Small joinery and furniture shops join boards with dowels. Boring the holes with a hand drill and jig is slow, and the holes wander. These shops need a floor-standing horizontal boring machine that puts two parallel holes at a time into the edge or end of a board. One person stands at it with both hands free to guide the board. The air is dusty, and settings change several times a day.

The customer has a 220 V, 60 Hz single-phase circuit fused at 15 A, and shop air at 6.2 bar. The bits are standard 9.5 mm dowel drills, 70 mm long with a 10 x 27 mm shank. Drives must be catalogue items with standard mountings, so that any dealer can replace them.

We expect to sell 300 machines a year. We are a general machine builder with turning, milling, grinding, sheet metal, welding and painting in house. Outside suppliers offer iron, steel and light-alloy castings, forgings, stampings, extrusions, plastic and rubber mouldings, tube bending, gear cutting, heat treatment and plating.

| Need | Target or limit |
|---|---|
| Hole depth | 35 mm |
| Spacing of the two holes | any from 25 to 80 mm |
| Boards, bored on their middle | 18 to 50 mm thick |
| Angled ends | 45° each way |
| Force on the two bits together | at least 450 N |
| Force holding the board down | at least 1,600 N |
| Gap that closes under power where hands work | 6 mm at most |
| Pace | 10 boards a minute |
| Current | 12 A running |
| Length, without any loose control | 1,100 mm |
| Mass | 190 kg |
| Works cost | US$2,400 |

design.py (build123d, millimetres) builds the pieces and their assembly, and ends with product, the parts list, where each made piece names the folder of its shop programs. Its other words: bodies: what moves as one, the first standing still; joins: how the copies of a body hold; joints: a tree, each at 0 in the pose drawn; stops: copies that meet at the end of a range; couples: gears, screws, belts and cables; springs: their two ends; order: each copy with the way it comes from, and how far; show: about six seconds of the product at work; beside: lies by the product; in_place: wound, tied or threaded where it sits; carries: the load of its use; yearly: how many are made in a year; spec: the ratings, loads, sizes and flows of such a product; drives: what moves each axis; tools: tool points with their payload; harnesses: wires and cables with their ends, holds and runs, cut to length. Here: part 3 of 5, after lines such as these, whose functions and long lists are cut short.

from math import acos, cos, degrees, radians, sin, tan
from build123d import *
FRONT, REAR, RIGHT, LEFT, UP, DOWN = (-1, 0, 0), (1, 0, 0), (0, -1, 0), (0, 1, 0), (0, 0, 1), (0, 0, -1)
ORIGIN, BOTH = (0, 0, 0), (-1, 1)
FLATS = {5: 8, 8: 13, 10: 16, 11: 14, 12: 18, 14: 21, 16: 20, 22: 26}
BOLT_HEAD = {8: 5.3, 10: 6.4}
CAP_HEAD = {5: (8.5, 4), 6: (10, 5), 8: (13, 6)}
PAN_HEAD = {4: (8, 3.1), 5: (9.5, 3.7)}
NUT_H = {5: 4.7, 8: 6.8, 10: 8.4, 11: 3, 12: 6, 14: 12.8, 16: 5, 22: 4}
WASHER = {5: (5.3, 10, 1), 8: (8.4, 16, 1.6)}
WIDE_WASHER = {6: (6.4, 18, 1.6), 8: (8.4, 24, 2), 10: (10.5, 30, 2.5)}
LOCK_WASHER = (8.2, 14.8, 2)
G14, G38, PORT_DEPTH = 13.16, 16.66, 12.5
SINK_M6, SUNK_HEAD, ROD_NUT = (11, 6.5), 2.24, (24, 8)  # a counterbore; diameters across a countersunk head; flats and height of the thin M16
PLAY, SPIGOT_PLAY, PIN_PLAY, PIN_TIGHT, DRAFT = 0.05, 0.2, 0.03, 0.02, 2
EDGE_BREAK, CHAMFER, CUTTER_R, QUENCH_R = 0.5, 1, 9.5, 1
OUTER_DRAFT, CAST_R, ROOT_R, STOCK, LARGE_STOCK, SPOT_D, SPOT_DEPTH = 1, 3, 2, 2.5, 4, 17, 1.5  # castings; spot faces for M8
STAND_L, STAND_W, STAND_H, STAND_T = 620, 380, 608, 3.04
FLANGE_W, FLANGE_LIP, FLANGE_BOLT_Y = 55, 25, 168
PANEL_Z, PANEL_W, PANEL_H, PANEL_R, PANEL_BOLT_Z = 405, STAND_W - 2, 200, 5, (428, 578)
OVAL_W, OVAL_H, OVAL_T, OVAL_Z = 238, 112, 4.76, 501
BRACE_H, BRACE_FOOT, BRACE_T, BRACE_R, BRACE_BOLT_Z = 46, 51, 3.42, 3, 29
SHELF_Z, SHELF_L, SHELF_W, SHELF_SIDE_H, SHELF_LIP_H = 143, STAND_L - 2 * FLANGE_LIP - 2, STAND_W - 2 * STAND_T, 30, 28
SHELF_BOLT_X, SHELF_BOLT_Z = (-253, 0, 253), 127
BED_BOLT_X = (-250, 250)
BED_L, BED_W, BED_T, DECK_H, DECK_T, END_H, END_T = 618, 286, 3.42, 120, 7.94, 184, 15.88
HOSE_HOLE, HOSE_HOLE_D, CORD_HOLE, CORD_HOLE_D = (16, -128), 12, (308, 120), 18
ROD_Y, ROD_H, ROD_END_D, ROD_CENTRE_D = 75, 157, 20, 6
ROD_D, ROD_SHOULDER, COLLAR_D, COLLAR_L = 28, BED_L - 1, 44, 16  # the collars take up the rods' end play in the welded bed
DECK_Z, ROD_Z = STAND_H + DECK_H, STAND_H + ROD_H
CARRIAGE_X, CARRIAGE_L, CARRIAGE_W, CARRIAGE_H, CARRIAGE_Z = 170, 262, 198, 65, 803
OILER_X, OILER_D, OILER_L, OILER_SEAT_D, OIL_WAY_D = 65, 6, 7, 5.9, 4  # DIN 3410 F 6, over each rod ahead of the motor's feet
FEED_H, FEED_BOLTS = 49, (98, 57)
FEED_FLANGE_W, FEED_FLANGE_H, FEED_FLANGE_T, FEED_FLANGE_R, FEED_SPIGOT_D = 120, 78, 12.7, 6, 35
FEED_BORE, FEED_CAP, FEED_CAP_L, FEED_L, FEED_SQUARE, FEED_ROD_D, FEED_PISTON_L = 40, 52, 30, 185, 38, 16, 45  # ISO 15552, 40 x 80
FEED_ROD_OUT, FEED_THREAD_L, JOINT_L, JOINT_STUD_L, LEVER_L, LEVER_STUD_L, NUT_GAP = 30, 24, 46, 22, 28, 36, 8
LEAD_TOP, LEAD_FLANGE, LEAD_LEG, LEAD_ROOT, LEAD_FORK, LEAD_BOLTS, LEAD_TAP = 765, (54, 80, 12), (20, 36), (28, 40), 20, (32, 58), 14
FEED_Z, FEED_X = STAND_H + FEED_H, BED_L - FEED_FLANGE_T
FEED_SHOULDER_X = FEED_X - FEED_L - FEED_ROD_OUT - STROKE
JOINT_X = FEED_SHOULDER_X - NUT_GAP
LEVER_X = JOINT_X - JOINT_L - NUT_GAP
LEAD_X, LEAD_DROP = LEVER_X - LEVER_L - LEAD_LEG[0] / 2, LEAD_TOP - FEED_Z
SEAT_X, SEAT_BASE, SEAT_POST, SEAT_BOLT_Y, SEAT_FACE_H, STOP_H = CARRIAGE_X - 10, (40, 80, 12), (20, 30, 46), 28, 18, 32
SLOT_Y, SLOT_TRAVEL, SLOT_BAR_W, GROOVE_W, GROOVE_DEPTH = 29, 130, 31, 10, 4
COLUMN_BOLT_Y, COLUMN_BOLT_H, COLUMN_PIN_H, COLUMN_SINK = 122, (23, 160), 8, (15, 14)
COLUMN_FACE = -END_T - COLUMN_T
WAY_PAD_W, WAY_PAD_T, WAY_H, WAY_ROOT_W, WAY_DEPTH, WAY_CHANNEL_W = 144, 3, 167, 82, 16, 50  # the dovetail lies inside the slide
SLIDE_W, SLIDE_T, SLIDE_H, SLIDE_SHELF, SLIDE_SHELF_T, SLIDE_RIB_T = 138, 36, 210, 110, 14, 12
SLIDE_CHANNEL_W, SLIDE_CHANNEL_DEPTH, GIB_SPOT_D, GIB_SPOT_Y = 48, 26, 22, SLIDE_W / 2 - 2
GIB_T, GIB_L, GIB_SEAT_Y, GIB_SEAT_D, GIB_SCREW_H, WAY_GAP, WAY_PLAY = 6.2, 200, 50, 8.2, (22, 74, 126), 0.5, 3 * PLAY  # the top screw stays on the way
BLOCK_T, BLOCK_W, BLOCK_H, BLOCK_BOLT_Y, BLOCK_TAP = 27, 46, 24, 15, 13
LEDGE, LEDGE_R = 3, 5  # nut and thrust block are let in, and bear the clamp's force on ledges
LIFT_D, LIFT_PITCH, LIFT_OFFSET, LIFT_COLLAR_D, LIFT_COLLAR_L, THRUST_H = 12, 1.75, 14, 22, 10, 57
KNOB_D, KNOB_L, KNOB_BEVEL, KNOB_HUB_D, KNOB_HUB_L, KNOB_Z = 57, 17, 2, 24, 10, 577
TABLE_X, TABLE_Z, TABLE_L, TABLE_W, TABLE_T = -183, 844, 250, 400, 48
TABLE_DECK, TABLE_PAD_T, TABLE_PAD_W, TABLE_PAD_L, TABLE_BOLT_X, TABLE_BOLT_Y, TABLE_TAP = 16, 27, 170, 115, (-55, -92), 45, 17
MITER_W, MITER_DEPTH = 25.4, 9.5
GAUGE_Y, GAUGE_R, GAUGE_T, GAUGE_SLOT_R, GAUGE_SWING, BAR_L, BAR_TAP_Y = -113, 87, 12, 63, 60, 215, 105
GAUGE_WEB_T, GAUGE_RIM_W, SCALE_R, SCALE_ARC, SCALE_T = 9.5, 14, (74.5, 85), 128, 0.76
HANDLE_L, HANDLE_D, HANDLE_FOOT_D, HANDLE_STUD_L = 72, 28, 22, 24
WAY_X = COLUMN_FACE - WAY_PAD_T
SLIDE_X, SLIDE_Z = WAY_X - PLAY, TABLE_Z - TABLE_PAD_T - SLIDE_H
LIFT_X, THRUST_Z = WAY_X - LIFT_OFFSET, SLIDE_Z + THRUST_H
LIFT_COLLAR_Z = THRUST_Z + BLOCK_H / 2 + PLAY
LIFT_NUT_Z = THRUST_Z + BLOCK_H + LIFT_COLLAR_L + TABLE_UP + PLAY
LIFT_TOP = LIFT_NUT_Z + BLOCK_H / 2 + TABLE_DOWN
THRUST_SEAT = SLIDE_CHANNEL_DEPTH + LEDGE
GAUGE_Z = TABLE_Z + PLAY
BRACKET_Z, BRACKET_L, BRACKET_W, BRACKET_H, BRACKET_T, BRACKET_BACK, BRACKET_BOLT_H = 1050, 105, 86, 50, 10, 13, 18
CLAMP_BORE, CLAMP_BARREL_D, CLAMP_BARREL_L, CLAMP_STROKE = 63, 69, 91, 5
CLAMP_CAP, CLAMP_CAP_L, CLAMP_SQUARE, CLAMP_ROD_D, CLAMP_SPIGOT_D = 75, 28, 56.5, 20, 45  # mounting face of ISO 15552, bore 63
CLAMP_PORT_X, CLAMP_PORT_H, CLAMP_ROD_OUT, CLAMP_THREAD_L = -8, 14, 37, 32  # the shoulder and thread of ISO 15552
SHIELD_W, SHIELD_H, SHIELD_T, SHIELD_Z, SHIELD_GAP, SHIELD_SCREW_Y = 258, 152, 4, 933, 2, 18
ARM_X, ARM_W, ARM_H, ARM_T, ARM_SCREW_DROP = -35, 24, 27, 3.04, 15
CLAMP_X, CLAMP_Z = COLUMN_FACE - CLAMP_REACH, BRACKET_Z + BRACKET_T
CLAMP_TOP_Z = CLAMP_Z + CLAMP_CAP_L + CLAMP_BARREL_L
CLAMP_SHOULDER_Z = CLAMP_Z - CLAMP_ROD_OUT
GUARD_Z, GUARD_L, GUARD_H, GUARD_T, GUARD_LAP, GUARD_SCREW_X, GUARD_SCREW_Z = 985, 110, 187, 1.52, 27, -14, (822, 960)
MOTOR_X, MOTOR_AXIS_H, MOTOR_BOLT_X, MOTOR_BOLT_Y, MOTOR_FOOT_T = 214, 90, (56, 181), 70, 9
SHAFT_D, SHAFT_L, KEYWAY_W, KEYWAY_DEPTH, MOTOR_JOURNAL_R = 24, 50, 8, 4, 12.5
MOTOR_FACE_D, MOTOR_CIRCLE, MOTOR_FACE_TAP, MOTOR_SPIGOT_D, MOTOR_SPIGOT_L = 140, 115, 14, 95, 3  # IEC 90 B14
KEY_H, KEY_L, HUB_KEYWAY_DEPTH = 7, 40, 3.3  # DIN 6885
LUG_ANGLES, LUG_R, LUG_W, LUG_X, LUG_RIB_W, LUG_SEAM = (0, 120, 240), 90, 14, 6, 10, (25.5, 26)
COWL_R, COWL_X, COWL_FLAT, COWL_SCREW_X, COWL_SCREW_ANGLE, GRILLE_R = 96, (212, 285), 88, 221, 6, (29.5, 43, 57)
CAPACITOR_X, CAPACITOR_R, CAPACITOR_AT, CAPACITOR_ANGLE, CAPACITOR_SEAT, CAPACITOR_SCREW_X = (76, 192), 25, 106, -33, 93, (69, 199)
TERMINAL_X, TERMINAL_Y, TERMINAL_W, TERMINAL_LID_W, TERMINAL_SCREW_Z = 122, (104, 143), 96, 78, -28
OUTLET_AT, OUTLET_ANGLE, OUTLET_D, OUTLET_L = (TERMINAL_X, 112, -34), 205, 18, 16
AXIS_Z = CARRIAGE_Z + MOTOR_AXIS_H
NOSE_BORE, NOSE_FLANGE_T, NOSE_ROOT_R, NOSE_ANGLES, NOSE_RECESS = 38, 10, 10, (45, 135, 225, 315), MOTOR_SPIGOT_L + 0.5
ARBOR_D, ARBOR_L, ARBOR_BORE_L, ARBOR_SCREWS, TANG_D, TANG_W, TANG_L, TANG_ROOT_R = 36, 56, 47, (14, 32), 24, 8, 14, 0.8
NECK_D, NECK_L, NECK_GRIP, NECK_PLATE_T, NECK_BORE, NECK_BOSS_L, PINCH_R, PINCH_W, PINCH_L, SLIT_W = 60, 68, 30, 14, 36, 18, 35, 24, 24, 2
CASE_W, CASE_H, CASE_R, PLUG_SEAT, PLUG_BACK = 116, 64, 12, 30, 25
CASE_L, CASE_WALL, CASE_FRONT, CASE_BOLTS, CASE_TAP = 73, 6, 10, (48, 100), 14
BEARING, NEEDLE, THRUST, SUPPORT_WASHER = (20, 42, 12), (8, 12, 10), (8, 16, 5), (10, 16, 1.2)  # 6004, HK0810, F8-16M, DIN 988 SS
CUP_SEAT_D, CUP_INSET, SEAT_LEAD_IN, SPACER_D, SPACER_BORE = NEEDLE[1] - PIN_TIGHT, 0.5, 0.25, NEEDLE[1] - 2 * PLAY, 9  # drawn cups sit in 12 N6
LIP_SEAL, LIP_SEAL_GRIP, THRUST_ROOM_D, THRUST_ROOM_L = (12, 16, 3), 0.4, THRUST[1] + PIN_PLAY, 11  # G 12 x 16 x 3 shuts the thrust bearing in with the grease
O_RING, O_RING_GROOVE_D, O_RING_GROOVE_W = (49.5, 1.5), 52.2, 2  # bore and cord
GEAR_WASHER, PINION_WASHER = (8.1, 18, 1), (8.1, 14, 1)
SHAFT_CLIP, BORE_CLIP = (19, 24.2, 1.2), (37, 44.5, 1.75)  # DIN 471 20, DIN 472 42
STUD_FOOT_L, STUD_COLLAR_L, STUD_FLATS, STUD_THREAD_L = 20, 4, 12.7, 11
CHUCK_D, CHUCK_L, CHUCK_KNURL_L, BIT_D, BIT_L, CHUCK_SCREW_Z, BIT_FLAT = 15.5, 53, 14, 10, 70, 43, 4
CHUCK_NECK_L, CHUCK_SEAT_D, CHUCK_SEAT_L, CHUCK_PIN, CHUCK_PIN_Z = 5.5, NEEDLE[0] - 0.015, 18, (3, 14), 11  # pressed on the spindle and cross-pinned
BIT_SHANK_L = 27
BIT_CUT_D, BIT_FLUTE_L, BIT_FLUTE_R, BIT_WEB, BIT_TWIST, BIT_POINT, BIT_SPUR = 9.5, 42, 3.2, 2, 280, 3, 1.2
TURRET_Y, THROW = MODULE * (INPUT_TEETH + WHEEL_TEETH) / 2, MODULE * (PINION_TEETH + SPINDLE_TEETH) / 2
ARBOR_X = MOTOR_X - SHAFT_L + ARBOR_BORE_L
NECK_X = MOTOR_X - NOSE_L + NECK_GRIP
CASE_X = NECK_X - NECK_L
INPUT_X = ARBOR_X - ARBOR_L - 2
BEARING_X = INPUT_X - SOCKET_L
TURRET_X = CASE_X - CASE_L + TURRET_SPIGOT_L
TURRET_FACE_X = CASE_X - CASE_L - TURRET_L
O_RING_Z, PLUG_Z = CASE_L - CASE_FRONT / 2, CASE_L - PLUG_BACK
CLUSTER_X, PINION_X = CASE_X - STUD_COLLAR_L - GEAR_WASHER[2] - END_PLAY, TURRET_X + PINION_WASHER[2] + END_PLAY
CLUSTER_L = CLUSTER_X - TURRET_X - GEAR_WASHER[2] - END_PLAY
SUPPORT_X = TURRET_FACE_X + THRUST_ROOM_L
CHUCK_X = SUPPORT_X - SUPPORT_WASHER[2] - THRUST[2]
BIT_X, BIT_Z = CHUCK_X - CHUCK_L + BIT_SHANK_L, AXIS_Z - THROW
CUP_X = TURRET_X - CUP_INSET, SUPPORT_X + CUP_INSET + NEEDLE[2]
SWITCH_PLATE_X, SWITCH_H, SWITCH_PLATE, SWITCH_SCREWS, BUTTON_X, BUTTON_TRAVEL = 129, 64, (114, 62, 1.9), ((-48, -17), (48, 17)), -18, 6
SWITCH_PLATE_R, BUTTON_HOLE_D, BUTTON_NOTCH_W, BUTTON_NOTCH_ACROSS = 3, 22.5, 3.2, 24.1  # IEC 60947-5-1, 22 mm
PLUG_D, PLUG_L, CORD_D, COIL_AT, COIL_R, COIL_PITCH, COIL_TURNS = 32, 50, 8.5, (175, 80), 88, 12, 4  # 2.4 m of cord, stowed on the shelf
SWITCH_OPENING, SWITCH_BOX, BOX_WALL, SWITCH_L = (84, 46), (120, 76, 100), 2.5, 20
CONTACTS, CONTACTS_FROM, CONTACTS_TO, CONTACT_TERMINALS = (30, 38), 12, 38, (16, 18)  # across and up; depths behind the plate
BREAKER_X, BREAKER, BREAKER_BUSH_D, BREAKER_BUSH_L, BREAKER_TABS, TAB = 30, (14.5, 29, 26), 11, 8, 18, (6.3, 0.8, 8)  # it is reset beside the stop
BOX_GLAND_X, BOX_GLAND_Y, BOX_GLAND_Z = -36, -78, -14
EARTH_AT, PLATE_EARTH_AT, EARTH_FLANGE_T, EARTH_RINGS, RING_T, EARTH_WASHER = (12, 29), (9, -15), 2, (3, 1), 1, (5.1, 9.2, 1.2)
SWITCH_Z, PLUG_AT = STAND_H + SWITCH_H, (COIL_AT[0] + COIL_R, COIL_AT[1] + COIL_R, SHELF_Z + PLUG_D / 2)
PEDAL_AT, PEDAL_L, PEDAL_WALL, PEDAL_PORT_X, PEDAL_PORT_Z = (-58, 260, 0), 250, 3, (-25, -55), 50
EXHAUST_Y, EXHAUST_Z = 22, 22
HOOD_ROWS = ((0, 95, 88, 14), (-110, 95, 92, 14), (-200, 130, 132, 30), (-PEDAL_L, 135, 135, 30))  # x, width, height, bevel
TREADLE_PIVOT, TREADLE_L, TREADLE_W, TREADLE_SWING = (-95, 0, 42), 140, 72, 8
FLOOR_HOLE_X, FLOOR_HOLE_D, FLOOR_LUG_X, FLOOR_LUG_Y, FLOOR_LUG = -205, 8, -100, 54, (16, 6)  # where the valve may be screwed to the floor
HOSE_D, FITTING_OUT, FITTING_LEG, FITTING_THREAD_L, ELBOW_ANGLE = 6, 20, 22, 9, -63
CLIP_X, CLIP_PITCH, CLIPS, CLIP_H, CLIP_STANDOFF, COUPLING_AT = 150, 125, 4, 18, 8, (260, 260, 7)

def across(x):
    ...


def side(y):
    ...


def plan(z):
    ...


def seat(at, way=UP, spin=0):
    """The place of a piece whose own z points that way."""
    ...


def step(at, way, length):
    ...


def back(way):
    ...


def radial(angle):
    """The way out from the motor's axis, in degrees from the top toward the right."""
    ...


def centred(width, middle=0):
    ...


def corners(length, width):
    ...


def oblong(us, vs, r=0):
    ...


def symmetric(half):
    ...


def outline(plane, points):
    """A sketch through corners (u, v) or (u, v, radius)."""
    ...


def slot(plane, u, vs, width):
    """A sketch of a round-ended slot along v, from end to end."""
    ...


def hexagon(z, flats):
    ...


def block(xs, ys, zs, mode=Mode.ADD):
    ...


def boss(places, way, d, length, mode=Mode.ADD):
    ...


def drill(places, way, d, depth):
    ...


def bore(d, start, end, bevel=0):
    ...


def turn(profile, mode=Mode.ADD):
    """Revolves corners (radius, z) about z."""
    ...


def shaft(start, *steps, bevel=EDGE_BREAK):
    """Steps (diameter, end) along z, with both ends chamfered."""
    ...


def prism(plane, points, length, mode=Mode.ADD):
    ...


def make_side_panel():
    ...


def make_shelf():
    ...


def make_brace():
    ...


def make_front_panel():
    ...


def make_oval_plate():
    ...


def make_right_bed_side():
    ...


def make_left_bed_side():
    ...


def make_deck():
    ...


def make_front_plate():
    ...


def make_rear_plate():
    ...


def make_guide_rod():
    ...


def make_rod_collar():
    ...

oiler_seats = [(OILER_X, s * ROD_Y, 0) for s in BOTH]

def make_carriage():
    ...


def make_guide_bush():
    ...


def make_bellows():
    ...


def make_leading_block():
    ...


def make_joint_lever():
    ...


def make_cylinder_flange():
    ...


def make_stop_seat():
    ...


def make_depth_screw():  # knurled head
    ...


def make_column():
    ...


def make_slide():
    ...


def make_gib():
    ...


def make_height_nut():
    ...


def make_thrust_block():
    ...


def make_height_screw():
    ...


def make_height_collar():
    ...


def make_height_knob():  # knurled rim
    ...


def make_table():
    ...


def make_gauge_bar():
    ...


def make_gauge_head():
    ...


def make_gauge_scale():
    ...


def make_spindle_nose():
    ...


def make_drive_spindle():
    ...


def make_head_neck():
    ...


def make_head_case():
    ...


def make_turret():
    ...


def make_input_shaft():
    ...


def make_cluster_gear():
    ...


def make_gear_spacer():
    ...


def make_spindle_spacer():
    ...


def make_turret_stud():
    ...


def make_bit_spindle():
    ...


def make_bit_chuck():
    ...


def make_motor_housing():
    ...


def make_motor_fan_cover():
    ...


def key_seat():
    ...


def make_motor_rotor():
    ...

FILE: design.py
# Bought: cylinders, valve and fittings

def make_feed_cylinder():
    with BuildPart() as case:
        shaft(-4, (FEED_SPIGOT_D, 1), (FEED_BORE + 5, FEED_L - 1), (FEED_SPIGOT_D, FEED_L + 15))
        for z in (0, FEED_L - FEED_CAP_L):
            prism(plan(z), oblong(centred(FEED_CAP), centred(FEED_CAP), 4), FEED_CAP_L)
        ties = [(x, y, 0) for x, y in corners(FEED_SQUARE, FEED_SQUARE)]
        boss(ties, UP, 6, FEED_L)
        drill(ties, UP, 6, 16)
        bore(FEED_BORE, FEED_CAP_L, FEED_L - FEED_CAP_L)
        bore(FEED_ROD_D + 4, 10, FEED_L - 10)
        bore(FEED_ROD_D + 2 * PLAY, 10, FEED_L + 15)
        for z, way in ((FEED_CAP_L / 2, FRONT), (FEED_L - FEED_CAP_L / 2, RIGHT)):
            drill([(0, 0, z)], way, 5, FEED_CAP / 2)
            drill([step((0, 0, z), way, FEED_CAP / 2 - PORT_DEPTH)], way, G14, PORT_DEPTH)
    return case.part


def make_feed_piston():
    back = FEED_CAP_L - FEED_L - FEED_ROD_OUT
    with BuildPart() as piston:
        shaft(back, (FEED_BORE - 2 * PLAY, back + FEED_PISTON_L), (FEED_ROD_D, 0), (12, FEED_THREAD_L))
    return piston.part


def make_floating_joint():
    with BuildPart() as joint:
        extrude(hexagon(0, 19), 21)
        shaft(20, (32, JOINT_L), (12, JOINT_L + JOINT_STUD_L))
        bore(12, 0, 19)
    return joint.part


def clamp_cap(needle_h):
    with BuildPart() as cap:
        prism(plan(0), oblong(centred(CLAMP_CAP), centred(CLAMP_CAP), 4), CLAMP_CAP_L)
        fillet(cap.faces().filter_by(Axis.Z).edges(), 1)
        port = [(CLAMP_PORT_X, -CLAMP_CAP / 2, CLAMP_PORT_H)]
        drill(port, LEFT, G38, PORT_DEPTH)
        drill(port, LEFT, 6, CLAMP_CAP / 2)
        needle = [(9, -CLAMP_CAP / 2, needle_h)]
        drill(needle, LEFT, 9, 3)
        boss(needle, LEFT, 5, 3)
    return cap.part


def make_clamp_rod_cap():
    with BuildPart() as cap:
        add(clamp_cap(20))
        boss([(0, 0, 0)], DOWN, CLAMP_SPIGOT_D, BRACKET_T - 1)
        bore(CLAMP_ROD_D + 2 * PLAY, -BRACKET_T, CLAMP_CAP_L)
        bore(CLAMP_ROD_D + 5, 8, CLAMP_CAP_L)
        drill([(x, y, 0) for x, y in corners(CLAMP_SQUARE, CLAMP_SQUARE)], UP, 8, 18)
    return cap.part


def make_clamp_end_cap():
    with BuildPart() as cap:
        add(clamp_cap(9))
        bore(CLAMP_ROD_D + 5, 0, 18)
        with BuildSketch(plan(CLAMP_CAP_L)):
            RectangleRounded(CLAMP_CAP - 6, CLAMP_CAP - 6, 8)
            Circle(18, mode=Mode.SUBTRACT)
            for angle in range(0, 180, 45):
                Rectangle(2 * CLAMP_CAP, 2, rotation=angle, mode=Mode.SUBTRACT)
            with Locations(*corners(CLAMP_SQUARE, CLAMP_SQUARE)):
                Circle(9, mode=Mode.SUBTRACT)
        extrude(amount=-4.5, mode=Mode.SUBTRACT)
        bore(20, CLAMP_CAP_L - 0.5, CLAMP_CAP_L)
        ties = [(x, y, CLAMP_CAP_L) for x, y in corners(CLAMP_SQUARE, CLAMP_SQUARE)]
        drill(ties, DOWN, 8, CLAMP_CAP_L)
        drill(ties, DOWN, 13.5, 10)
    return cap.part


def make_clamp_tie_rod():
    top = CLAMP_BARREL_L + CLAMP_CAP_L
    with BuildPart() as rod:
        shaft(0, (8, top - 10), (13, top))
        extrude(hexagon(top - 7, 8), 7, mode=Mode.SUBTRACT)
    return rod.part


def make_clamp_piston():
    top = CLAMP_TOP_Z - CLAMP_SHOULDER_Z
    with BuildPart() as piston:
        shaft(-CLAMP_THREAD_L, (16, 0), (CLAMP_ROD_D, top - CLAMP_BARREL_L + CLAMP_STROKE), (32, top - 24), (CLAMP_BORE - 2 * PLAY, top))
    return piston.part


def make_silencer():
    with BuildPart() as silencer:
        shaft(-FITTING_THREAD_L, (G38, 1), (18, 9))
        extrude(hexagon(0, 19), 6)
        bore(9, -FITTING_THREAD_L, 6)
    return silencer.part


def make_exhaust_throttle():
    with BuildPart() as throttle:
        shaft(-FITTING_THREAD_L, (G14, 1), (14, 14), (5, 22), (11, 27))
        for z, flats, height in ((0, 15, 5), (14, 8, 3)):  # body and lock nut
            extrude(hexagon(z, flats), height)
        bore(7, -FITTING_THREAD_L, 10)
    return throttle.part


def make_fitting(thread, straight=False, branch=False, needle=False):
    """A push-in fitting: its hose leaves along z, or by a branch along x, or both."""
    top = FITTING_OUT + (FITTING_LEG if straight and branch else 0 if straight else 6.5)
    with BuildPart() as fitting:
        shaft(-FITTING_THREAD_L, (thread, 1), bevel=CHAMFER)
        turn([(0, 0), (6.5, 0), (6.5, top, 1 if straight or needle else 6), (0, top)])
        extrude(hexagon(0, 17 if thread == G14 else 19), 6)
        bore(4, -FITTING_THREAD_L, top if straight else FITTING_OUT + 3)
        if branch:
            boss([(0, 0, FITTING_OUT)], REAR, 10, FITTING_LEG)
            boss([(8, 0, FITTING_OUT)], REAR, 13, FITTING_LEG - 11)
            boss([(FITTING_LEG, 0, FITTING_OUT)], FRONT, 14, 1.5)
            drill([(-1, 0, FITTING_OUT)], REAR, 3.8, FITTING_LEG + 1)
        if needle:
            boss([(0, 0, top)], UP, 5, 8)
            boss([(0, 0, top + 8)], UP, 11, 7)
    return fitting.part


def make_air_coupling():
    with BuildPart() as plug:
        shaft(0, (13, 24), (12, 30), (8, 34), (11, 38), (8, 44))
        extrude(hexagon(14, 14), 8)
        bore(4, 0, 44)
    return plug.part


def make_hose_clip():
    with BuildPart() as clip:
        prism(plan(0), oblong(centred(20), centred(20), 2), CLIP_STANDOFF - 4)
        boss([(-4, 0, CLIP_STANDOFF)], REAR, HOSE_D + 4, 8)
        drill([(-4, 0, CLIP_STANDOFF)], REAR, HOSE_D, 8)
        block(centred(8), centred(3), (CLIP_STANDOFF, 2 * CLIP_STANDOFF), Mode.SUBTRACT)
    return clip.part


valve_rear_ports = [(-PEDAL_WALL, 0, PEDAL_PORT_Z), *[(-PEDAL_WALL, s * EXHAUST_Y, EXHAUST_Z) for s in BOTH]]  # supply and exhausts


def hood_body(wall):
    rows = [(x - wall * (x == 0), w / 2 - wall, h - wall, bevel) for x, w, h, bevel in HOOD_ROWS]
    with BuildPart() as body:
        loft([outline(across(x), symmetric([(y, 0), (y, z - bevel, 8), (y - bevel, z, 8)])) for x, y, z, bevel in rows], ruled=True)
    return body.part


def make_foot_valve_hood():
    with BuildPart() as hood:
        add(hood_body(0))
        add(hood_body(PEDAL_WALL), mode=Mode.SUBTRACT)
        drill([(x, 0, PEDAL_PORT_Z) for x in PEDAL_PORT_X], RIGHT, 26, HOOD_ROWS[0][1])
        drill(valve_rear_ports, REAR, 26, PEDAL_WALL)
        block(centred(FLOOR_LUG[0] + 2, FLOOR_LUG_X), centred(2 * FLOOR_LUG_Y), (0, 2 * FLOOR_LUG[1]), Mode.SUBTRACT)
    return hood.part


def make_foot_valve_body():
    width, (pivot_x, _, pivot_z) = HOOD_ROWS[0][1] - 2 * PEDAL_WALL, TREADLE_PIVOT
    with BuildPart() as body:
        prism(plan(0), oblong((pivot_x - TREADLE_L + 8, -PEDAL_WALL), centred(TREADLE_W), 5), 18)
        block((-75, -PEDAL_WALL), centred(width), (0, 68))
        for s in BOTH:
            block((pivot_x - 10, -75), (s * (TREADLE_W / 2 + 0.2), s * (width / 2 - 1)), (0, pivot_z + 10))
        boss([(pivot_x, width / 2 - 1, pivot_z)], RIGHT, 6, width - 2)
        extrude(slot(plan(0), FLOOR_LUG_X, centred(2 * FLOOR_LUG_Y + FLOOR_LUG[0]), FLOOR_LUG[0]), FLOOR_LUG[1])
        drill([(FLOOR_HOLE_X, 0, 0), *[(FLOOR_LUG_X, s * FLOOR_LUG_Y, 0) for s in BOTH]], UP, FLOOR_HOLE_D, 18)
        drill([(x, -width / 2, PEDAL_PORT_Z) for x in PEDAL_PORT_X], LEFT, G14, PORT_DEPTH)
        drill(valve_rear_ports, FRONT, G14, PORT_DEPTH)
    return body.part


def make_foot_valve_treadle():
    with BuildPart() as treadle:
        prism(plan(-5.4), oblong((-TREADLE_L, 0), centred(TREADLE_W), 4), 8)
        boss([(0, TREADLE_W / 2, 0)], RIGHT, 14, TREADLE_W)
        drill([(0, TREADLE_W / 2, 0)], RIGHT, 6.1, TREADLE_W)
    return treadle.part


# Bought: electrics

def make_switch_body():
    with BuildPart() as body:
        shaft(-SWITCH_L, (20, -CONTACTS_FROM), (22, 0), (30, 12))
        block(centred(BUTTON_NOTCH_W - SPIGOT_PLAY), (-12.6, 0), (-1.5, 0))  # the lug that keeps it from turning
        bore(14.1, -8, 12)
    return body.part


def make_switch_button():
    with BuildPart() as button:
        turn([(0, -8), (7, -8), (7, 13), (18, 13), (18, 26, 3), (8, 28, 70), (0, 28)])
    return button.part


def make_contact_block():
    width, height = CONTACTS
    terminals = [(x, -CONTACTS_TO, z) for x, z in corners(*CONTACT_TERMINALS)]
    with BuildPart() as contacts:
        prism(side(-CONTACTS_FROM), oblong(centred(width), centred(height), 2), CONTACTS_TO - CONTACTS_FROM)
        drill([ORIGIN], RIGHT, 20, SWITCH_L)
        block(centred(width), (-CONTACTS_TO, -SWITCH_L - 4), centred(1), Mode.SUBTRACT)  # between the poles
        drill(terminals, LEFT, 3, 9)
        for x, y, z in terminals:  # wells of the terminal screws
            drill([(x * (width - 6) / CONTACT_TERMINALS[0], y + 6, z)], (x / abs(x), 0, 0), 7, 3)
    return contacts.part


def make_overload_breaker():
    (width, length, height), (tab_w, tab_t, tab_l) = BREAKER, TAB
    with BuildPart() as breaker:
        prism(plan(0), oblong(centred(width), centred(length), 1.5), height)
        shaft(-BREAKER_BUSH_L - 4, (7, -BREAKER_BUSH_L), (BREAKER_BUSH_D, 1))  # reset button and bush
        for y in centred(BREAKER_TABS):
            block(centred(tab_w), centred(tab_t, y), (height, height + tab_l))
    return breaker.part


def make_switch_box():
    (length, height, depth), t = SWITCH_BOX, BOX_WALL
    with BuildPart() as box:
        prism(side(0), oblong(centred(length), centred(height), 6), depth)
        prism(side(0), oblong(centred(length - 2 * t), centred(height - 2 * t), 6 - t), depth - t, Mode.SUBTRACT)
        for x, z in SWITCH_SCREWS:
            prism(side(0), oblong((x * 0.9, x / abs(x) * (length / 2 - 1)), centred(10, z)), 14)
        drill([(x, 0, z) for x, z in SWITCH_SCREWS], RIGHT, 4, 14)
        drill([(length / 2, BOX_GLAND_Y, BOX_GLAND_Z)], FRONT, 16.2, t)
        drill([(BOX_GLAND_X, BOX_GLAND_Y, -height / 2)], UP, 16.2, t)
    return box.part


def make_mains_plug():  # NEMA 6-15P
    with BuildPart() as plug:
        turn([(0, 0), (6.5, 0), (8, 14), (PLUG_D / 2, 22, 4), (PLUG_D / 2, PLUG_L, 1), (0, PLUG_L)])
        for y in centred(18):
            block(centred(1.5, -4), centred(6.35, y), (PLUG_L, PLUG_L + 16))
        boss([(8, 0, PLUG_L)], UP, 4.8, 20)
    return plug.part


def make_gland():
    with BuildPart() as gland:
        turn([(0, -8), (8, -8), (8, 0), (7.6, 0), (7.6, 5.5), (10.6, 5.5), (10.6, 19), (7.6, 25), (0, 25)])
        extrude(hexagon(0, 19), 3.5)
        bore(CORD_D, -8, 25)
    return gland.part


def make_grommet():
    r, lip = CORD_HOLE_D / 2, 3
    with BuildPart() as grommet:
        turn([(CORD_D / 2, lip, 2.5), (r + lip, lip, 2.5), (r + lip, 0), (r, 0), (r, -DECK_T), (r + 1, -DECK_T), (r - 0.4, -DECK_T - lip), (CORD_D / 2, -DECK_T - lip, 2.5)])
    return grommet.part


# Bought: tools, bearings and fasteners

def make_dowel_drill():
    plain, lips, r = BIT_L - BIT_FLUTE_L, BIT_L - BIT_POINT, BIT_CUT_D / 2
    with BuildPart() as bit:
        boss([ORIGIN], UP, BIT_D - PIN_TIGHT, plain)
        block(centred(BIT_D), (-BIT_D, -BIT_FLAT), (0, BIT_SHANK_L), Mode.SUBTRACT)
        with BuildSketch(plan(plain), mode=Mode.PRIVATE) as web:
            Circle(r)
            with Locations(*[(0, y) for y in centred(BIT_WEB + 2 * BIT_FLUTE_R)]):
                Circle(BIT_FLUTE_R, mode=Mode.SUBTRACT)
        add(Solid.extrude_linear_with_rotation(web.sketch.face(), (0, 0, plain), (0, 0, lips + BIT_SPUR - plain), BIT_TWIST))
        turn([(0, lips), (r - BIT_SPUR - PLAY, lips), (r - BIT_SPUR - PLAY + BIT_POINT, BIT_L), (0, BIT_L)], Mode.SUBTRACT)  # leaves two bevelled spurs
        turn([(0, lips), (BIT_WEB / 2 - 2 * PLAY, lips), (0, BIT_L)])
    return bit.part


def make_lock_handle():
    with BuildPart() as handle:
        turn([(0, -HANDLE_STUD_L), (4, -HANDLE_STUD_L), (4, 0), (HANDLE_FOOT_D / 2, 0), (HANDLE_D / 2, HANDLE_L - 1, 2), (0, HANDLE_L)])
        lean = (HANDLE_D - HANDLE_FOOT_D) / 2 / HANDLE_L
        with PolarLocations(HANDLE_FOOT_D / 2 + 1, 6, 15), Locations(Rot(0, degrees(lean), 0) * Pos(0, 0, HANDLE_L / 2 - 1)):  # flutes
            Cylinder(1.75, HANDLE_L - 12, mode=Mode.SUBTRACT)
    return handle.part


def make_grease_plug():
    with BuildPart() as plug:
        shaft(-CASE_WALL, (8, 0), (15, 3), (10, 12), (13, 16))
        bore(3, -CASE_WALL, 11)
        drill([(-5, 0, 10)], REAR, 1.5, 10)
    return plug.part


def make_ball_oiler():
    with BuildPart() as oiler:
        shaft(-OILER_L, (OILER_D, 0), bevel=0.3)
        bore(OILER_D / 2, -OILER_L, 0)
        with Locations((0, 0, -1.7)):
            Sphere(1.75)
    return oiler.part


def make_ring(bore_d, d, length):
    with BuildPart() as ring:
        boss([(0, 0, 0)], UP, d, length)
        bore(bore_d, 0, length)
    return ring.part


def make_lip_seal():
    (shaft_d, seat_d, width), wall = LIP_SEAL, 0.8
    lip, rim = (shaft_d - LIP_SEAL_GRIP) / 2, (seat_d + LIP_SEAL_GRIP / 2) / 2
    with BuildPart() as seal:
        turn([(lip, 0), (lip + wall / 2, 0), (lip + 1.25 * wall, width - wall), (rim - wall, width - wall), (rim - wall, 0), (rim, 0), (rim, width), (lip + wall / 2, width)])
    return seal.part

def make_o_ring(bore_d, cord):
    with BuildPart() as ring:
        Torus((bore_d + cord) / 2, cord / 2)
    return ring.part


def make_shaft_key():  # DIN 6885 A
    with BuildPart() as key:
        extrude(key_seat(), KEY_H)
    return key.part


def make_circlip(bore_d, d, t):
    with BuildPart() as clip:
        add(make_ring(bore_d, d, t))
        block((0, d), centred(d / 5), (0, t), Mode.SUBTRACT)
    return clip.part


def hex_blank(flats, height):
    r = flats / 2
    with BuildPart() as blank:
        extrude(hexagon(0, flats), height)
        turn([(0, 0), (r, 0), (1.2 * r, 0.12 * r), (1.2 * r, height - 0.12 * r), (r, height), (0, height)], Mode.INTERSECT)
    return blank.part


def make_bolt(d, length):
    with BuildPart() as bolt:
        add(hex_blank(FLATS[d], BOLT_HEAD[d]))
        shaft(-length, (d, 1))
    return bolt.part


def make_nut(d, flats=None, height=None):
    flats, height = flats or FLATS[d], height or NUT_H[d]
    with BuildPart() as nut:
        add(hex_blank(flats, height))
        bore(d, 0, height)
    return nut.part


def make_dome_nut():
    with BuildPart() as nut:
        add(hex_blank(FLATS[8], 6.4))
        turn([(0, 6), (6.15, 6), (6.15, 16, 6), (0, 16)])
        bore(8, 0, 9.6)
    return nut.part


def make_cap_screw(d, length):
    head, key = CAP_HEAD[d]
    with BuildPart() as screw:
        shaft(-length, (d, 0), (head, d))
        extrude(hexagon(0.45 * d, key), d, mode=Mode.SUBTRACT)
    return screw.part


def make_sunk_screw(d, length):
    r = SUNK_HEAD * d / 2
    with BuildPart() as screw:
        turn([(0, -length), (d / 2, -length), (d / 2, d / 2 - r), (r, 0), (0, 0)])
        extrude(hexagon(-d / 2, CAP_HEAD[d][1] - 1), d, mode=Mode.SUBTRACT)
    return screw.part


def make_pan_screw(d, length):
    head, height = PAN_HEAD[d]
    with BuildPart() as screw:
        turn([(0, -length), (d / 2, -length), (d / 2, 0), (head / 2, 0), (head / 2, height, 0.6 * height), (0, height)])
        for widths in ((d, 1), (1, d)):
            block(*map(centred, widths), (height / 2, height), Mode.SUBTRACT)
    return screw.part


def make_set_screw(d, length):
    with BuildPart() as screw:
        shaft(-length, (d, 0))
        extrude(hexagon(-d / 2, d / 2), d, mode=Mode.SUBTRACT)
    return screw.part


def make_pin(d, length):
    with BuildPart() as pin:
        shaft(0, (d, length), bevel=d / 10)
    return pin.part


def make_weld_stud():
    with BuildPart() as stud:
        shaft(0, (9, EARTH_FLANGE_T), (5, 14))
    return stud.part


# Places

def over(places, height):
    return [place * Pos(0, 0, height) for place in places]


def on_axis(x, y=0, z=AXIS_Z, spin=0):
    return seat((x, y, z), FRONT, spin)


stand_bolts = [  # under the head, the way out, the grip
    *[((STAND_L / 2 + x, s * STAND_W / 2, SHELF_BOLT_Z), (0, s, 0), 2 * STAND_T) for s in BOTH for x in SHELF_BOLT_X],
    *[((x, s * FLANGE_BOLT_Y, BRACE_BOLT_Z), way, BRACE_T + STAND_T) for x, way in ((-BRACE_T, FRONT), (STAND_L + BRACE_T, REAR)) for s in BOTH],
    *[((-STAND_T, s * FLANGE_BOLT_Y, z), FRONT, 2 * STAND_T) for s in BOTH for z in PANEL_BOLT_Z],
    *[((STAND_L / 2 + x, s * FLANGE_BOLT_Y, STAND_H + BED_T), UP, BED_T + STAND_T) for s in BOTH for x in BED_BOLT_X],
]
stand_washers = [seat(step(at, way, -grip), back(way)) for at, way, grip in stand_bolts]
carriage_ends = [seat((x, s * ROD_Y, ROD_Z), way) for x, way in ((CARRIAGE_X, FRONT), (CARRIAGE_X + CARRIAGE_L, REAR)) for s in BOTH]
lead_screws = [seat((LEAD_X + x, y, LEAD_TOP - LEAD_FLANGE[2]), DOWN) for x, y in corners(*LEAD_BOLTS)]
flange_bolts = [seat((BED_L + END_T, y, FEED_Z + z), REAR) for y, z in corners(*FEED_BOLTS)]
seat_screws = [seat((SEAT_X - SEAT_BASE[0] / 2, s * SEAT_BOLT_Y, DECK_Z + SEAT_BASE[2])) for s in BOTH]
gib_screws = [seat((SLIDE_X - WAY_DEPTH / 2, -GIB_SPOT_Y, SLIDE_Z + z), RIGHT) for z in GIB_SCREW_H]
table_screws = [seat((SLIDE_X + x, s * TABLE_BOLT_Y, SLIDE_Z + SLIDE_H - SLIDE_SHELF_T), DOWN) for x in TABLE_BOLT_X for s in BOTH]
motor_bolts = [seat((MOTOR_X + x, s * MOTOR_BOLT_Y, CARRIAGE_Z + MOTOR_FOOT_T)) for x in MOTOR_BOLT_X for s in BOTH]
motor_screws = [
    *[seat(step((MOTOR_X + COWL_SCREW_X, 0, AXIS_Z), radial(a + COWL_SCREW_ANGLE), COWL_R), radial(a + COWL_SCREW_ANGLE)) for a in LUG_ANGLES],
    *[seat(step((MOTOR_X + x, 0, AXIS_Z), radial(CAPACITOR_ANGLE), CAPACITOR_SEAT), radial(CAPACITOR_ANGLE)) for x in CAPACITOR_SCREW_X],
    seat((MOTOR_X + TERMINAL_X, TERMINAL_Y[1], AXIS_Z + TERMINAL_SCREW_Z), LEFT),
]
bracket_bolts = [seat((-END_T, s * SLOT_Y, BRACKET_Z + BRACKET_BOLT_H), REAR) for s in BOTH]
clamp_bolts = [seat((CLAMP_X + x, y, BRACKET_Z - ARM_T * (x > 0)), DOWN) for x, y in corners(CLAMP_SQUARE, CLAMP_SQUARE)]
shield_screws = [
    *[seat((COLUMN_FACE - BRACKET_L - SHIELD_T, s * SHIELD_SCREW_Y, BRACKET_Z + BRACKET_T / 2), FRONT) for s in BOTH],
    *[seat((COLUMN_FACE + ARM_X, s * SHIELD_W / 2, BRACKET_Z - ARM_SCREW_DROP), (0, s, 0)) for s in BOTH],
]
guard_screws = [seat((GUARD_SCREW_X - END_T, s * (BED_W / 2 + GUARD_T), z), (0, s, 0)) for s in BOTH for z in GUARD_SCREW_Z]
turret_ys = centred(2 * TURRET_Y)
handle_at = (TABLE_X, GAUGE_Y - GAUGE_SLOT_R, GAUGE_Z + GAUGE_T)
button_at = (SWITCH_PLATE_X + BUTTON_X, BED_W / 2 + SWITCH_PLATE[2], SWITCH_Z)
box_at = (SWITCH_PLATE_X, BED_W / 2 - BED_T, SWITCH_Z)
box_glands = [((SWITCH_PLATE_X + SWITCH_BOX[0] / 2, box_at[1] + BOX_GLAND_Y, SWITCH_Z + BOX_GLAND_Z), REAR), ((SWITCH_PLATE_X + BOX_GLAND_X, box_at[1] + BOX_GLAND_Y, SWITCH_Z - SWITCH_BOX[1] / 2), DOWN)]
breaker_at = (SWITCH_PLATE_X + BREAKER_X, BED_W / 2, SWITCH_Z)
earth_studs = [(SWITCH_PLATE_X + x, y, SWITCH_Z + z) for (x, z), y in ((EARTH_AT, box_at[1]), (PLATE_EARTH_AT, BED_W / 2))]
earth_washers = [seat(step(at, RIGHT, EARTH_FLANGE_T + rings * RING_T), RIGHT) for at, rings in zip(earth_studs, EARTH_RINGS)]  # on the earth cores' ring terminals
clamp_port = (CLAMP_X + CLAMP_PORT_X, -CLAMP_CAP / 2, CLAMP_TOP_Z + CLAMP_PORT_H)
advance_port = (FEED_X - FEED_CAP_L / 2, 0, FEED_Z - FEED_CAP / 2)
return_port = (FEED_X - FEED_L + FEED_CAP_L / 2, -FEED_CAP / 2, FEED_Z)
pedal_ports = [*[((PEDAL_AT[0] + x, PEDAL_AT[1] - HOOD_ROWS[0][1] / 2 + PEDAL_WALL, PEDAL_PORT_Z), RIGHT) for x in PEDAL_PORT_X], *[(step(PEDAL_AT, at, 1), REAR) for at in valve_rear_ports]]
hose_ports, exhaust_ports = pedal_ports[:3], pedal_ports[3:]
hose_clips = [(CLIP_X + k * CLIP_PITCH, BED_T - BED_W / 2, STAND_H + CLIP_H) for k in range(CLIPS)]
treadle_at, outlet_at = step(PEDAL_AT, TREADLE_PIVOT, 1), step((MOTOR_X, 0, AXIS_Z), OUTLET_AT, 1)

if __name__ == "__main__":
    side_panel, brace, guide_rod, rod_collar, guide_bush, bellows = make_side_panel(), make_brace(), make_guide_rod(), make_rod_collar(), make_guide_bush(), make_bellows()
    turret, turret_stud, cluster_gear, bit_spindle, bit_chuck, dowel_drill = make_turret(), make_turret_stud(), make_cluster_gear(), make_bit_spindle(), make_bit_chuck(), make_dowel_drill()
    bearing_inner, bearing_outer, needle_bearing, thrust_bearing = make_ring(BEARING[0], 27, BEARING[2]), make_ring(27.6, *BEARING[1:]), make_ring(*NEEDLE), make_ring(*THRUST)
    washer_m5, washer_m8, lock_washer, slot_washer = make_ring(*WASHER[5]), make_ring(*WASHER[8]), make_ring(*LOCK_WASHER), make_ring(*WIDE_WASHER[10])
    bolt_m8x20, bolt_m8x25, bolt_m8x30, bolt_m10x50 = make_bolt(8, 20), make_bolt(8, 25), make_bolt(8, 30), make_bolt(10, 50)
    cap_m5x25, cap_m6x16, cap_m6x20, cap_m6x30, cap_m8x25, cap_m8x30, cap_m8x35 = (make_cap_screw(*size) for size in ((5, 25), (6, 16), (6, 20), (6, 30), (8, 25), (8, 30), (8, 35)))
    pan_m4x16, pan_m5x8, pan_m5x12 = make_pan_screw(4, 16), make_pan_screw(5, 8), make_pan_screw(5, 12)
    set_m5x4, set_m5x5, set_m6x6, set_m6x8, set_m8x35 = (make_set_screw(*size) for size in ((5, 4), (5, 5), (6, 6), (6, 8), (8, 35)))
    nut_m8, gland_nut, dome_nut, dowel, tie_rod, gland, straight_fitting = make_nut(8), make_nut(16), make_dome_nut(), make_pin(8, 30), make_clamp_tie_rod(), make_gland(), make_fitting(G14, straight=True)
    hose_clip, gear_washer, pinion_washer, handle_washer = make_hose_clip(), make_ring(*GEAR_WASHER), make_ring(*PINION_WASHER), make_ring(*WIDE_WASHER[8])
    gear_spacer, spindle_spacer, lip_seal, o_ring = make_gear_spacer(), make_spindle_spacer(), make_lip_seal(), make_o_ring(*O_RING)
    support_washer, chuck_pin, ball_oiler, sunk_m8x20 = make_ring(*SUPPORT_WASHER), make_pin(*CHUCK_PIN), make_ball_oiler(), make_sunk_screw(8, 20)
    exhaust_throttle, weld_stud, earth_washer, nut_m5 = make_exhaust_throttle(), make_weld_stud(), make_ring(*EARTH_WASHER), make_nut(5)
    assembly = Compound(children=[
        *[seat((STAND_L / 2, s * STAND_W / 2, 0), spin=90 - s * 90) * side_panel for s in BOTH],  # Side panel
        Location((STAND_L / 2, 0, SHELF_Z)) * make_shelf(),  # Shelf-1
        seat((0, 0, 0), spin=180) * brace,  # Brace-1
        Location((STAND_L, 0, 0)) * brace,  # Brace-2
        Location((0, 0, PANEL_Z)) * make_front_panel(),  # Front panel-1
        seat((-STAND_T, 0, OVAL_Z), FRONT, 90) * make_oval_plate(),  # Oval plate-1
        *[seat(at, way) * bolt_m8x20 for at, way, _ in stand_bolts],  # Stand bolt
        *[place * washer_m8 for place in stand_washers],  # Stand washer
        *[place * nut_m8 for place in over(stand_washers, WASHER[8][2])],  # Stand nut

        Location((0, -BED_W / 2, STAND_H)) * make_right_bed_side(),  # Right bed side-1
        Location((0, BED_W / 2, STAND_H)) * make_left_bed_side(),  # Left bed side-1
        Location((0, 0, DECK_Z)) * make_deck(),  # Deck-1
        Location((0, 0, STAND_H)) * make_front_plate(),  # Front plate-1
        Location((BED_L, 0, STAND_H)) * make_rear_plate(),  # Rear plate-1
        *[seat((0, s * ROD_Y, ROD_Z), REAR) * guide_rod for s in BOTH],  # Guide rod
        *[seat((BED_L, s * ROD_Y, ROD_Z), FRONT) * rod_collar for s in BOTH],  # Rod collar
        *[seat((BED_L - COLLAR_L / 2, s * ROD_Y, ROD_Z + (ROD_D - PLAY) / 2 + 8)) * set_m6x8 for s in BOTH],  # Collar screw

        Location((CARRIAGE_X, 0, CARRIAGE_Z)) * make_carriage(),  # Carriage-1
        *[Location((CARRIAGE_X + x, y, CARRIAGE_Z)) * ball_oiler for x, y, _ in oiler_seats],  # Ball oiler
        *[place * guide_bush for place in carriage_ends],  # Guide bush
        *[place * bellows for place in carriage_ends],  # Bellows
        Location((LEAD_X, 0, LEAD_TOP)) * make_leading_block(),  # Leading block-1
        *[place * lock_washer for place in lead_screws],  # Block washer
        *[place * cap_m8x25 for place in over(lead_screws, LOCK_WASHER[2])],  # Block screw
        on_axis(BED_L, z=FEED_Z) * make_cylinder_flange(),  # Cylinder flange-1
        *[on_axis(BED_L - SINK_M6[1], y, FEED_Z + z) * Rot(180, 0, 0) * cap_m6x20 for y, z in corners(FEED_SQUARE, FEED_SQUARE)],  # Cylinder screw
        *[place * washer_m8 for place in flange_bolts],  # Flange washer
        *[place * lock_washer for place in over(flange_bolts, WASHER[8][2])],  # Flange lock washer
        *[place * bolt_m8x30 for place in over(flange_bolts, WASHER[8][2] + LOCK_WASHER[2])],  # Flange bolt
        on_axis(FEED_X, z=FEED_Z) * make_feed_cylinder(),  # Feed cylinder-1
        on_axis(FEED_SHOULDER_X, z=FEED_Z) * make_feed_piston(),  # Feed piston-1
        seat((JOINT_X, 0, FEED_Z), REAR) * make_nut(12),  # Joint nut-1
        on_axis(JOINT_X, z=FEED_Z) * make_floating_joint(),  # Floating joint-1
        seat((LEVER_X, 0, FEED_Z), REAR) * make_nut(12),  # Joint nut-2
        on_axis(LEVER_X, z=FEED_Z) * make_joint_lever(),  # Joint lever-1
        on_axis(LEAD_X - LEAD_LEG[0] / 2, z=FEED_Z) * make_nut(14),  # Lever nut-1
        Location((SEAT_X, 0, DECK_Z)) * make_stop_seat(),  # Stop seat-1
        *[place * lock_washer for place in seat_screws],  # Seat washer
        *[place * cap_m8x25 for place in over(seat_screws, LOCK_WASHER[2])],  # Seat screw
        on_axis(CARRIAGE_X, z=DECK_Z + STOP_H) * make_depth_screw(),  # Depth screw-1
        on_axis(SEAT_X - SEAT_POST[0], z=DECK_Z + STOP_H) * make_nut(10),  # Depth lock nut-1

        Location((-END_T, 0, STAND_H)) * make_column(),  # Column-1
        *[seat((-3, s * COLUMN_BOLT_Y, STAND_H + COLUMN_PIN_H), FRONT) * dowel for s in BOTH],  # Column dowel
        *[seat((COLUMN_FACE + COLUMN_SINK[1], s * COLUMN_BOLT_Y, STAND_H + z), FRONT) * cap_m8x35 for s in BOTH for z in COLUMN_BOLT_H],  # Column screw
        seat((WAY_X + LEDGE, 0, LIFT_NUT_Z), spin=180) * make_height_nut(),  # Height nut-1
        *[seat((WAY_X + LEDGE - BLOCK_T + SINK_M6[1], s * BLOCK_BOLT_Y, LIFT_NUT_Z), FRONT) * cap_m6x30 for s in BOTH],  # Height nut screw
        Location((SLIDE_X, 0, SLIDE_Z)) * make_slide(),  # Slide-1
        Location((SLIDE_X, 0, SLIDE_Z)) * make_gib(),  # Gib-1
        *[place * set_m8x35 for place in over(gib_screws, GIB_SEAT_Y + 35 - GIB_SPOT_Y)],  # Gib screw
        *[place * washer_m8 for place in gib_screws],  # Gib washer
        *[place * nut_m8 for place in over(gib_screws, WASHER[8][2])],  # Gib nut
        Location((SLIDE_X - THRUST_SEAT, 0, THRUST_Z)) * make_thrust_block(),  # Thrust block-1
        *[seat((SLIDE_X - SLIDE_T + SPOT_DEPTH, s * BLOCK_BOLT_Y, THRUST_Z), FRONT) * cap_m6x16 for s in BOTH],  # Thrust block screw
        seat((LIFT_X, 0, KNOB_Z), spin=-90) * make_height_screw(),  # Height screw-1
        seat((LIFT_X, 0, LIFT_COLLAR_Z), spin=-90) * make_height_collar(),  # Height collar-1
        seat((LIFT_X, -(LIFT_D - PLAY) / 2 - 5, LIFT_COLLAR_Z + LIFT_COLLAR_L / 2), RIGHT) * set_m5x5,  # Height set screw-1
        seat((LIFT_X, 0, KNOB_Z), spin=-90) * make_height_knob(),  # Height knob-1
        seat((LIFT_X, 1 - LIFT_D / 2 - 5, KNOB_Z + KNOB_L + KNOB_HUB_L / 2), RIGHT) * set_m5x5,  # Height set screw-2
        Location((LIFT_X, 0, LIFT_TOP)) * make_ring(*WIDE_WASHER[6]),  # End washer-1
        Location((LIFT_X, 0, LIFT_TOP + WIDE_WASHER[6][2])) * make_cap_screw(6, 12),  # End screw-1
        Location((TABLE_X, 0, TABLE_Z)) * make_table(),  # Table-1
        *[place * lock_washer for place in table_screws],  # Table washer
        *[place * cap_m8x30 for place in over(table_screws, LOCK_WASHER[2])],  # Table screw

        Location((TABLE_X, GAUGE_Y, GAUGE_Z)) * make_gauge_bar(),  # Gauge bar-1
        Location((TABLE_X, GAUGE_Y, GAUGE_Z - 9)) * make_pin(6, 20),  # Gauge pin-1
        Location((TABLE_X, GAUGE_Y + BAR_TAP_Y, TABLE_Z - MITER_DEPTH + 8)) * make_set_screw(8, 8),  # Gauge screw-1
        Location((TABLE_X, GAUGE_Y, GAUGE_Z)) * make_gauge_head(),  # Gauge head-1
        Location((TABLE_X, GAUGE_Y, GAUGE_Z + GAUGE_WEB_T)) * make_gauge_scale(),  # Gauge scale-1
        *[Location(step(handle_at, UP, k * WIDE_WASHER[8][2])) * handle_washer for k in range(2)],  # Handle washer
        Location(step(handle_at, UP, 2 * WIDE_WASHER[8][2])) * make_lock_handle(),  # Lock handle-1

        Location((MOTOR_X, 0, AXIS_Z)) * make_motor_housing(),  # Motor housing-1
        Location((MOTOR_X, 0, AXIS_Z)) * make_motor_fan_cover(),  # Motor fan cover-1
        on_axis(MOTOR_X) * make_motor_rotor(),  # Motor rotor-1
        *[place * pan_m5x8 for place in motor_screws],  # Motor cover screw
        *[seat(step((MOTOR_X + LUG_X, 0, AXIS_Z), radial(a), LUG_R), FRONT) * cap_m5x25 for a in LUG_ANGLES],  # Motor shield screw
        *[place * washer_m8 for place in motor_bolts],  # Motor washer
        *[place * lock_washer for place in over(motor_bolts, WASHER[8][2])],  # Motor lock washer
        *[place * bolt_m8x25 for place in over(motor_bolts, WASHER[8][2] + LOCK_WASHER[2])],  # Motor bolt
        on_axis(MOTOR_X) * make_shaft_key(),  # Shaft key-1
        on_axis(ARBOR_X) * make_drive_spindle(),  # Drive spindle-1
        *[seat((ARBOR_X - z, -SHAFT_D / 2 - 6, AXIS_Z), RIGHT) * set_m6x6 for z in ARBOR_SCREWS],  # Spindle screw
        on_axis(MOTOR_X) * make_spindle_nose(),  # Spindle nose-1
        *[seat(step((MOTOR_X - NOSE_FLANGE_T, 0, AXIS_Z), radial(a), MOTOR_CIRCLE / 2), FRONT) * sunk_m8x20 for a in NOSE_ANGLES],  # Nose screw

        on_axis(NECK_X) * make_head_neck(),  # Head neck-1
        seat((NECK_X - PINCH_L / 2, PINCH_R, AXIS_Z + PINCH_W / 2)) * make_cap_screw(6, 25),  # Pinch screw-1
        on_axis(INPUT_X) * make_input_shaft(),  # Input shaft-1
        *[on_axis(BEARING_X - k * BEARING[2]) * bearing_inner for k in range(2)],  # Bearing inner ring
        *[on_axis(BEARING_X - k * BEARING[2]) * bearing_outer for k in range(2)],  # Bearing outer ring
        on_axis(BEARING_X - 2 * BEARING[2]) * make_circlip(*SHAFT_CLIP),  # Shaft circlip-1
        seat((BEARING_X, 0, AXIS_Z), REAR) * make_circlip(*BORE_CLIP),  # Bore circlip-1
        *[on_axis(CASE_X, y) * turret_stud for y in turret_ys],  # Turret stud
        *[on_axis(x, y) * gear_washer for x in (CASE_X - STUD_COLLAR_L, TURRET_X + GEAR_WASHER[2]) for y in turret_ys],  # Gear washer
        *[on_axis(CLUSTER_X, y) * cluster_gear for y in turret_ys],  # Cluster gear
        *[on_axis(CLUSTER_X - z, y) * needle_bearing for y in turret_ys for z in (CUP_INSET, CLUSTER_L - NEEDLE[2] - CUP_INSET)],  # Gear needle bearing
        *[on_axis(CLUSTER_X - CUP_INSET - NEEDLE[2], y) * gear_spacer for y in turret_ys],  # Gear spacer
        on_axis(CASE_X) * make_head_case(),  # Head case-1
        *[seat((CASE_X + NECK_PLATE_T, y, AXIS_Z + z), REAR) * cap_m5x25 for z, y in corners(*CASE_BOLTS)],  # Case screw
        seat((CASE_X - PLUG_Z, 0, AXIS_Z + PLUG_SEAT)) * make_grease_plug(),  # Grease plug-1
        *[on_axis(TURRET_X, y) * turret for y in turret_ys],  # Turret
        *[on_axis(CASE_X - O_RING_Z, y) * o_ring for y in turret_ys],  # Turret O-ring
        *[on_axis(x, y, BIT_Z) * needle_bearing for y in turret_ys for x in CUP_X],  # Spindle needle bearing
        *[on_axis(CUP_X[0] - NEEDLE[2], y, BIT_Z) * spindle_spacer for y in turret_ys],  # Spindle spacer
        *[on_axis(TURRET_FACE_X + LIP_SEAL[2], y, BIT_Z) * lip_seal for y in turret_ys],  # Spindle lip seal
        *[on_axis(SUPPORT_X, y, BIT_Z) * support_washer for y in turret_ys],  # Support washer
        *[on_axis(CHUCK_X + THRUST[2], y, BIT_Z) * thrust_bearing for y in turret_ys],  # Thrust bearing
        *[on_axis(PINION_X, y, BIT_Z) * pinion_washer for y in turret_ys],  # Pinion washer
        *[on_axis(PINION_X, y, BIT_Z, 180) * bit_spindle for y in turret_ys],  # Bit spindle
        *[on_axis(CHUCK_X, y, BIT_Z) * bit_chuck for y in turret_ys],  # Bit chuck
        *[seat((CHUCK_X - CHUCK_PIN_Z, y - CHUCK_PIN[1] / 2, BIT_Z), LEFT) * chuck_pin for y in turret_ys],  # Chuck pin
        *[on_axis(BIT_X, y, BIT_Z) * dowel_drill for y in turret_ys],  # Dowel drill
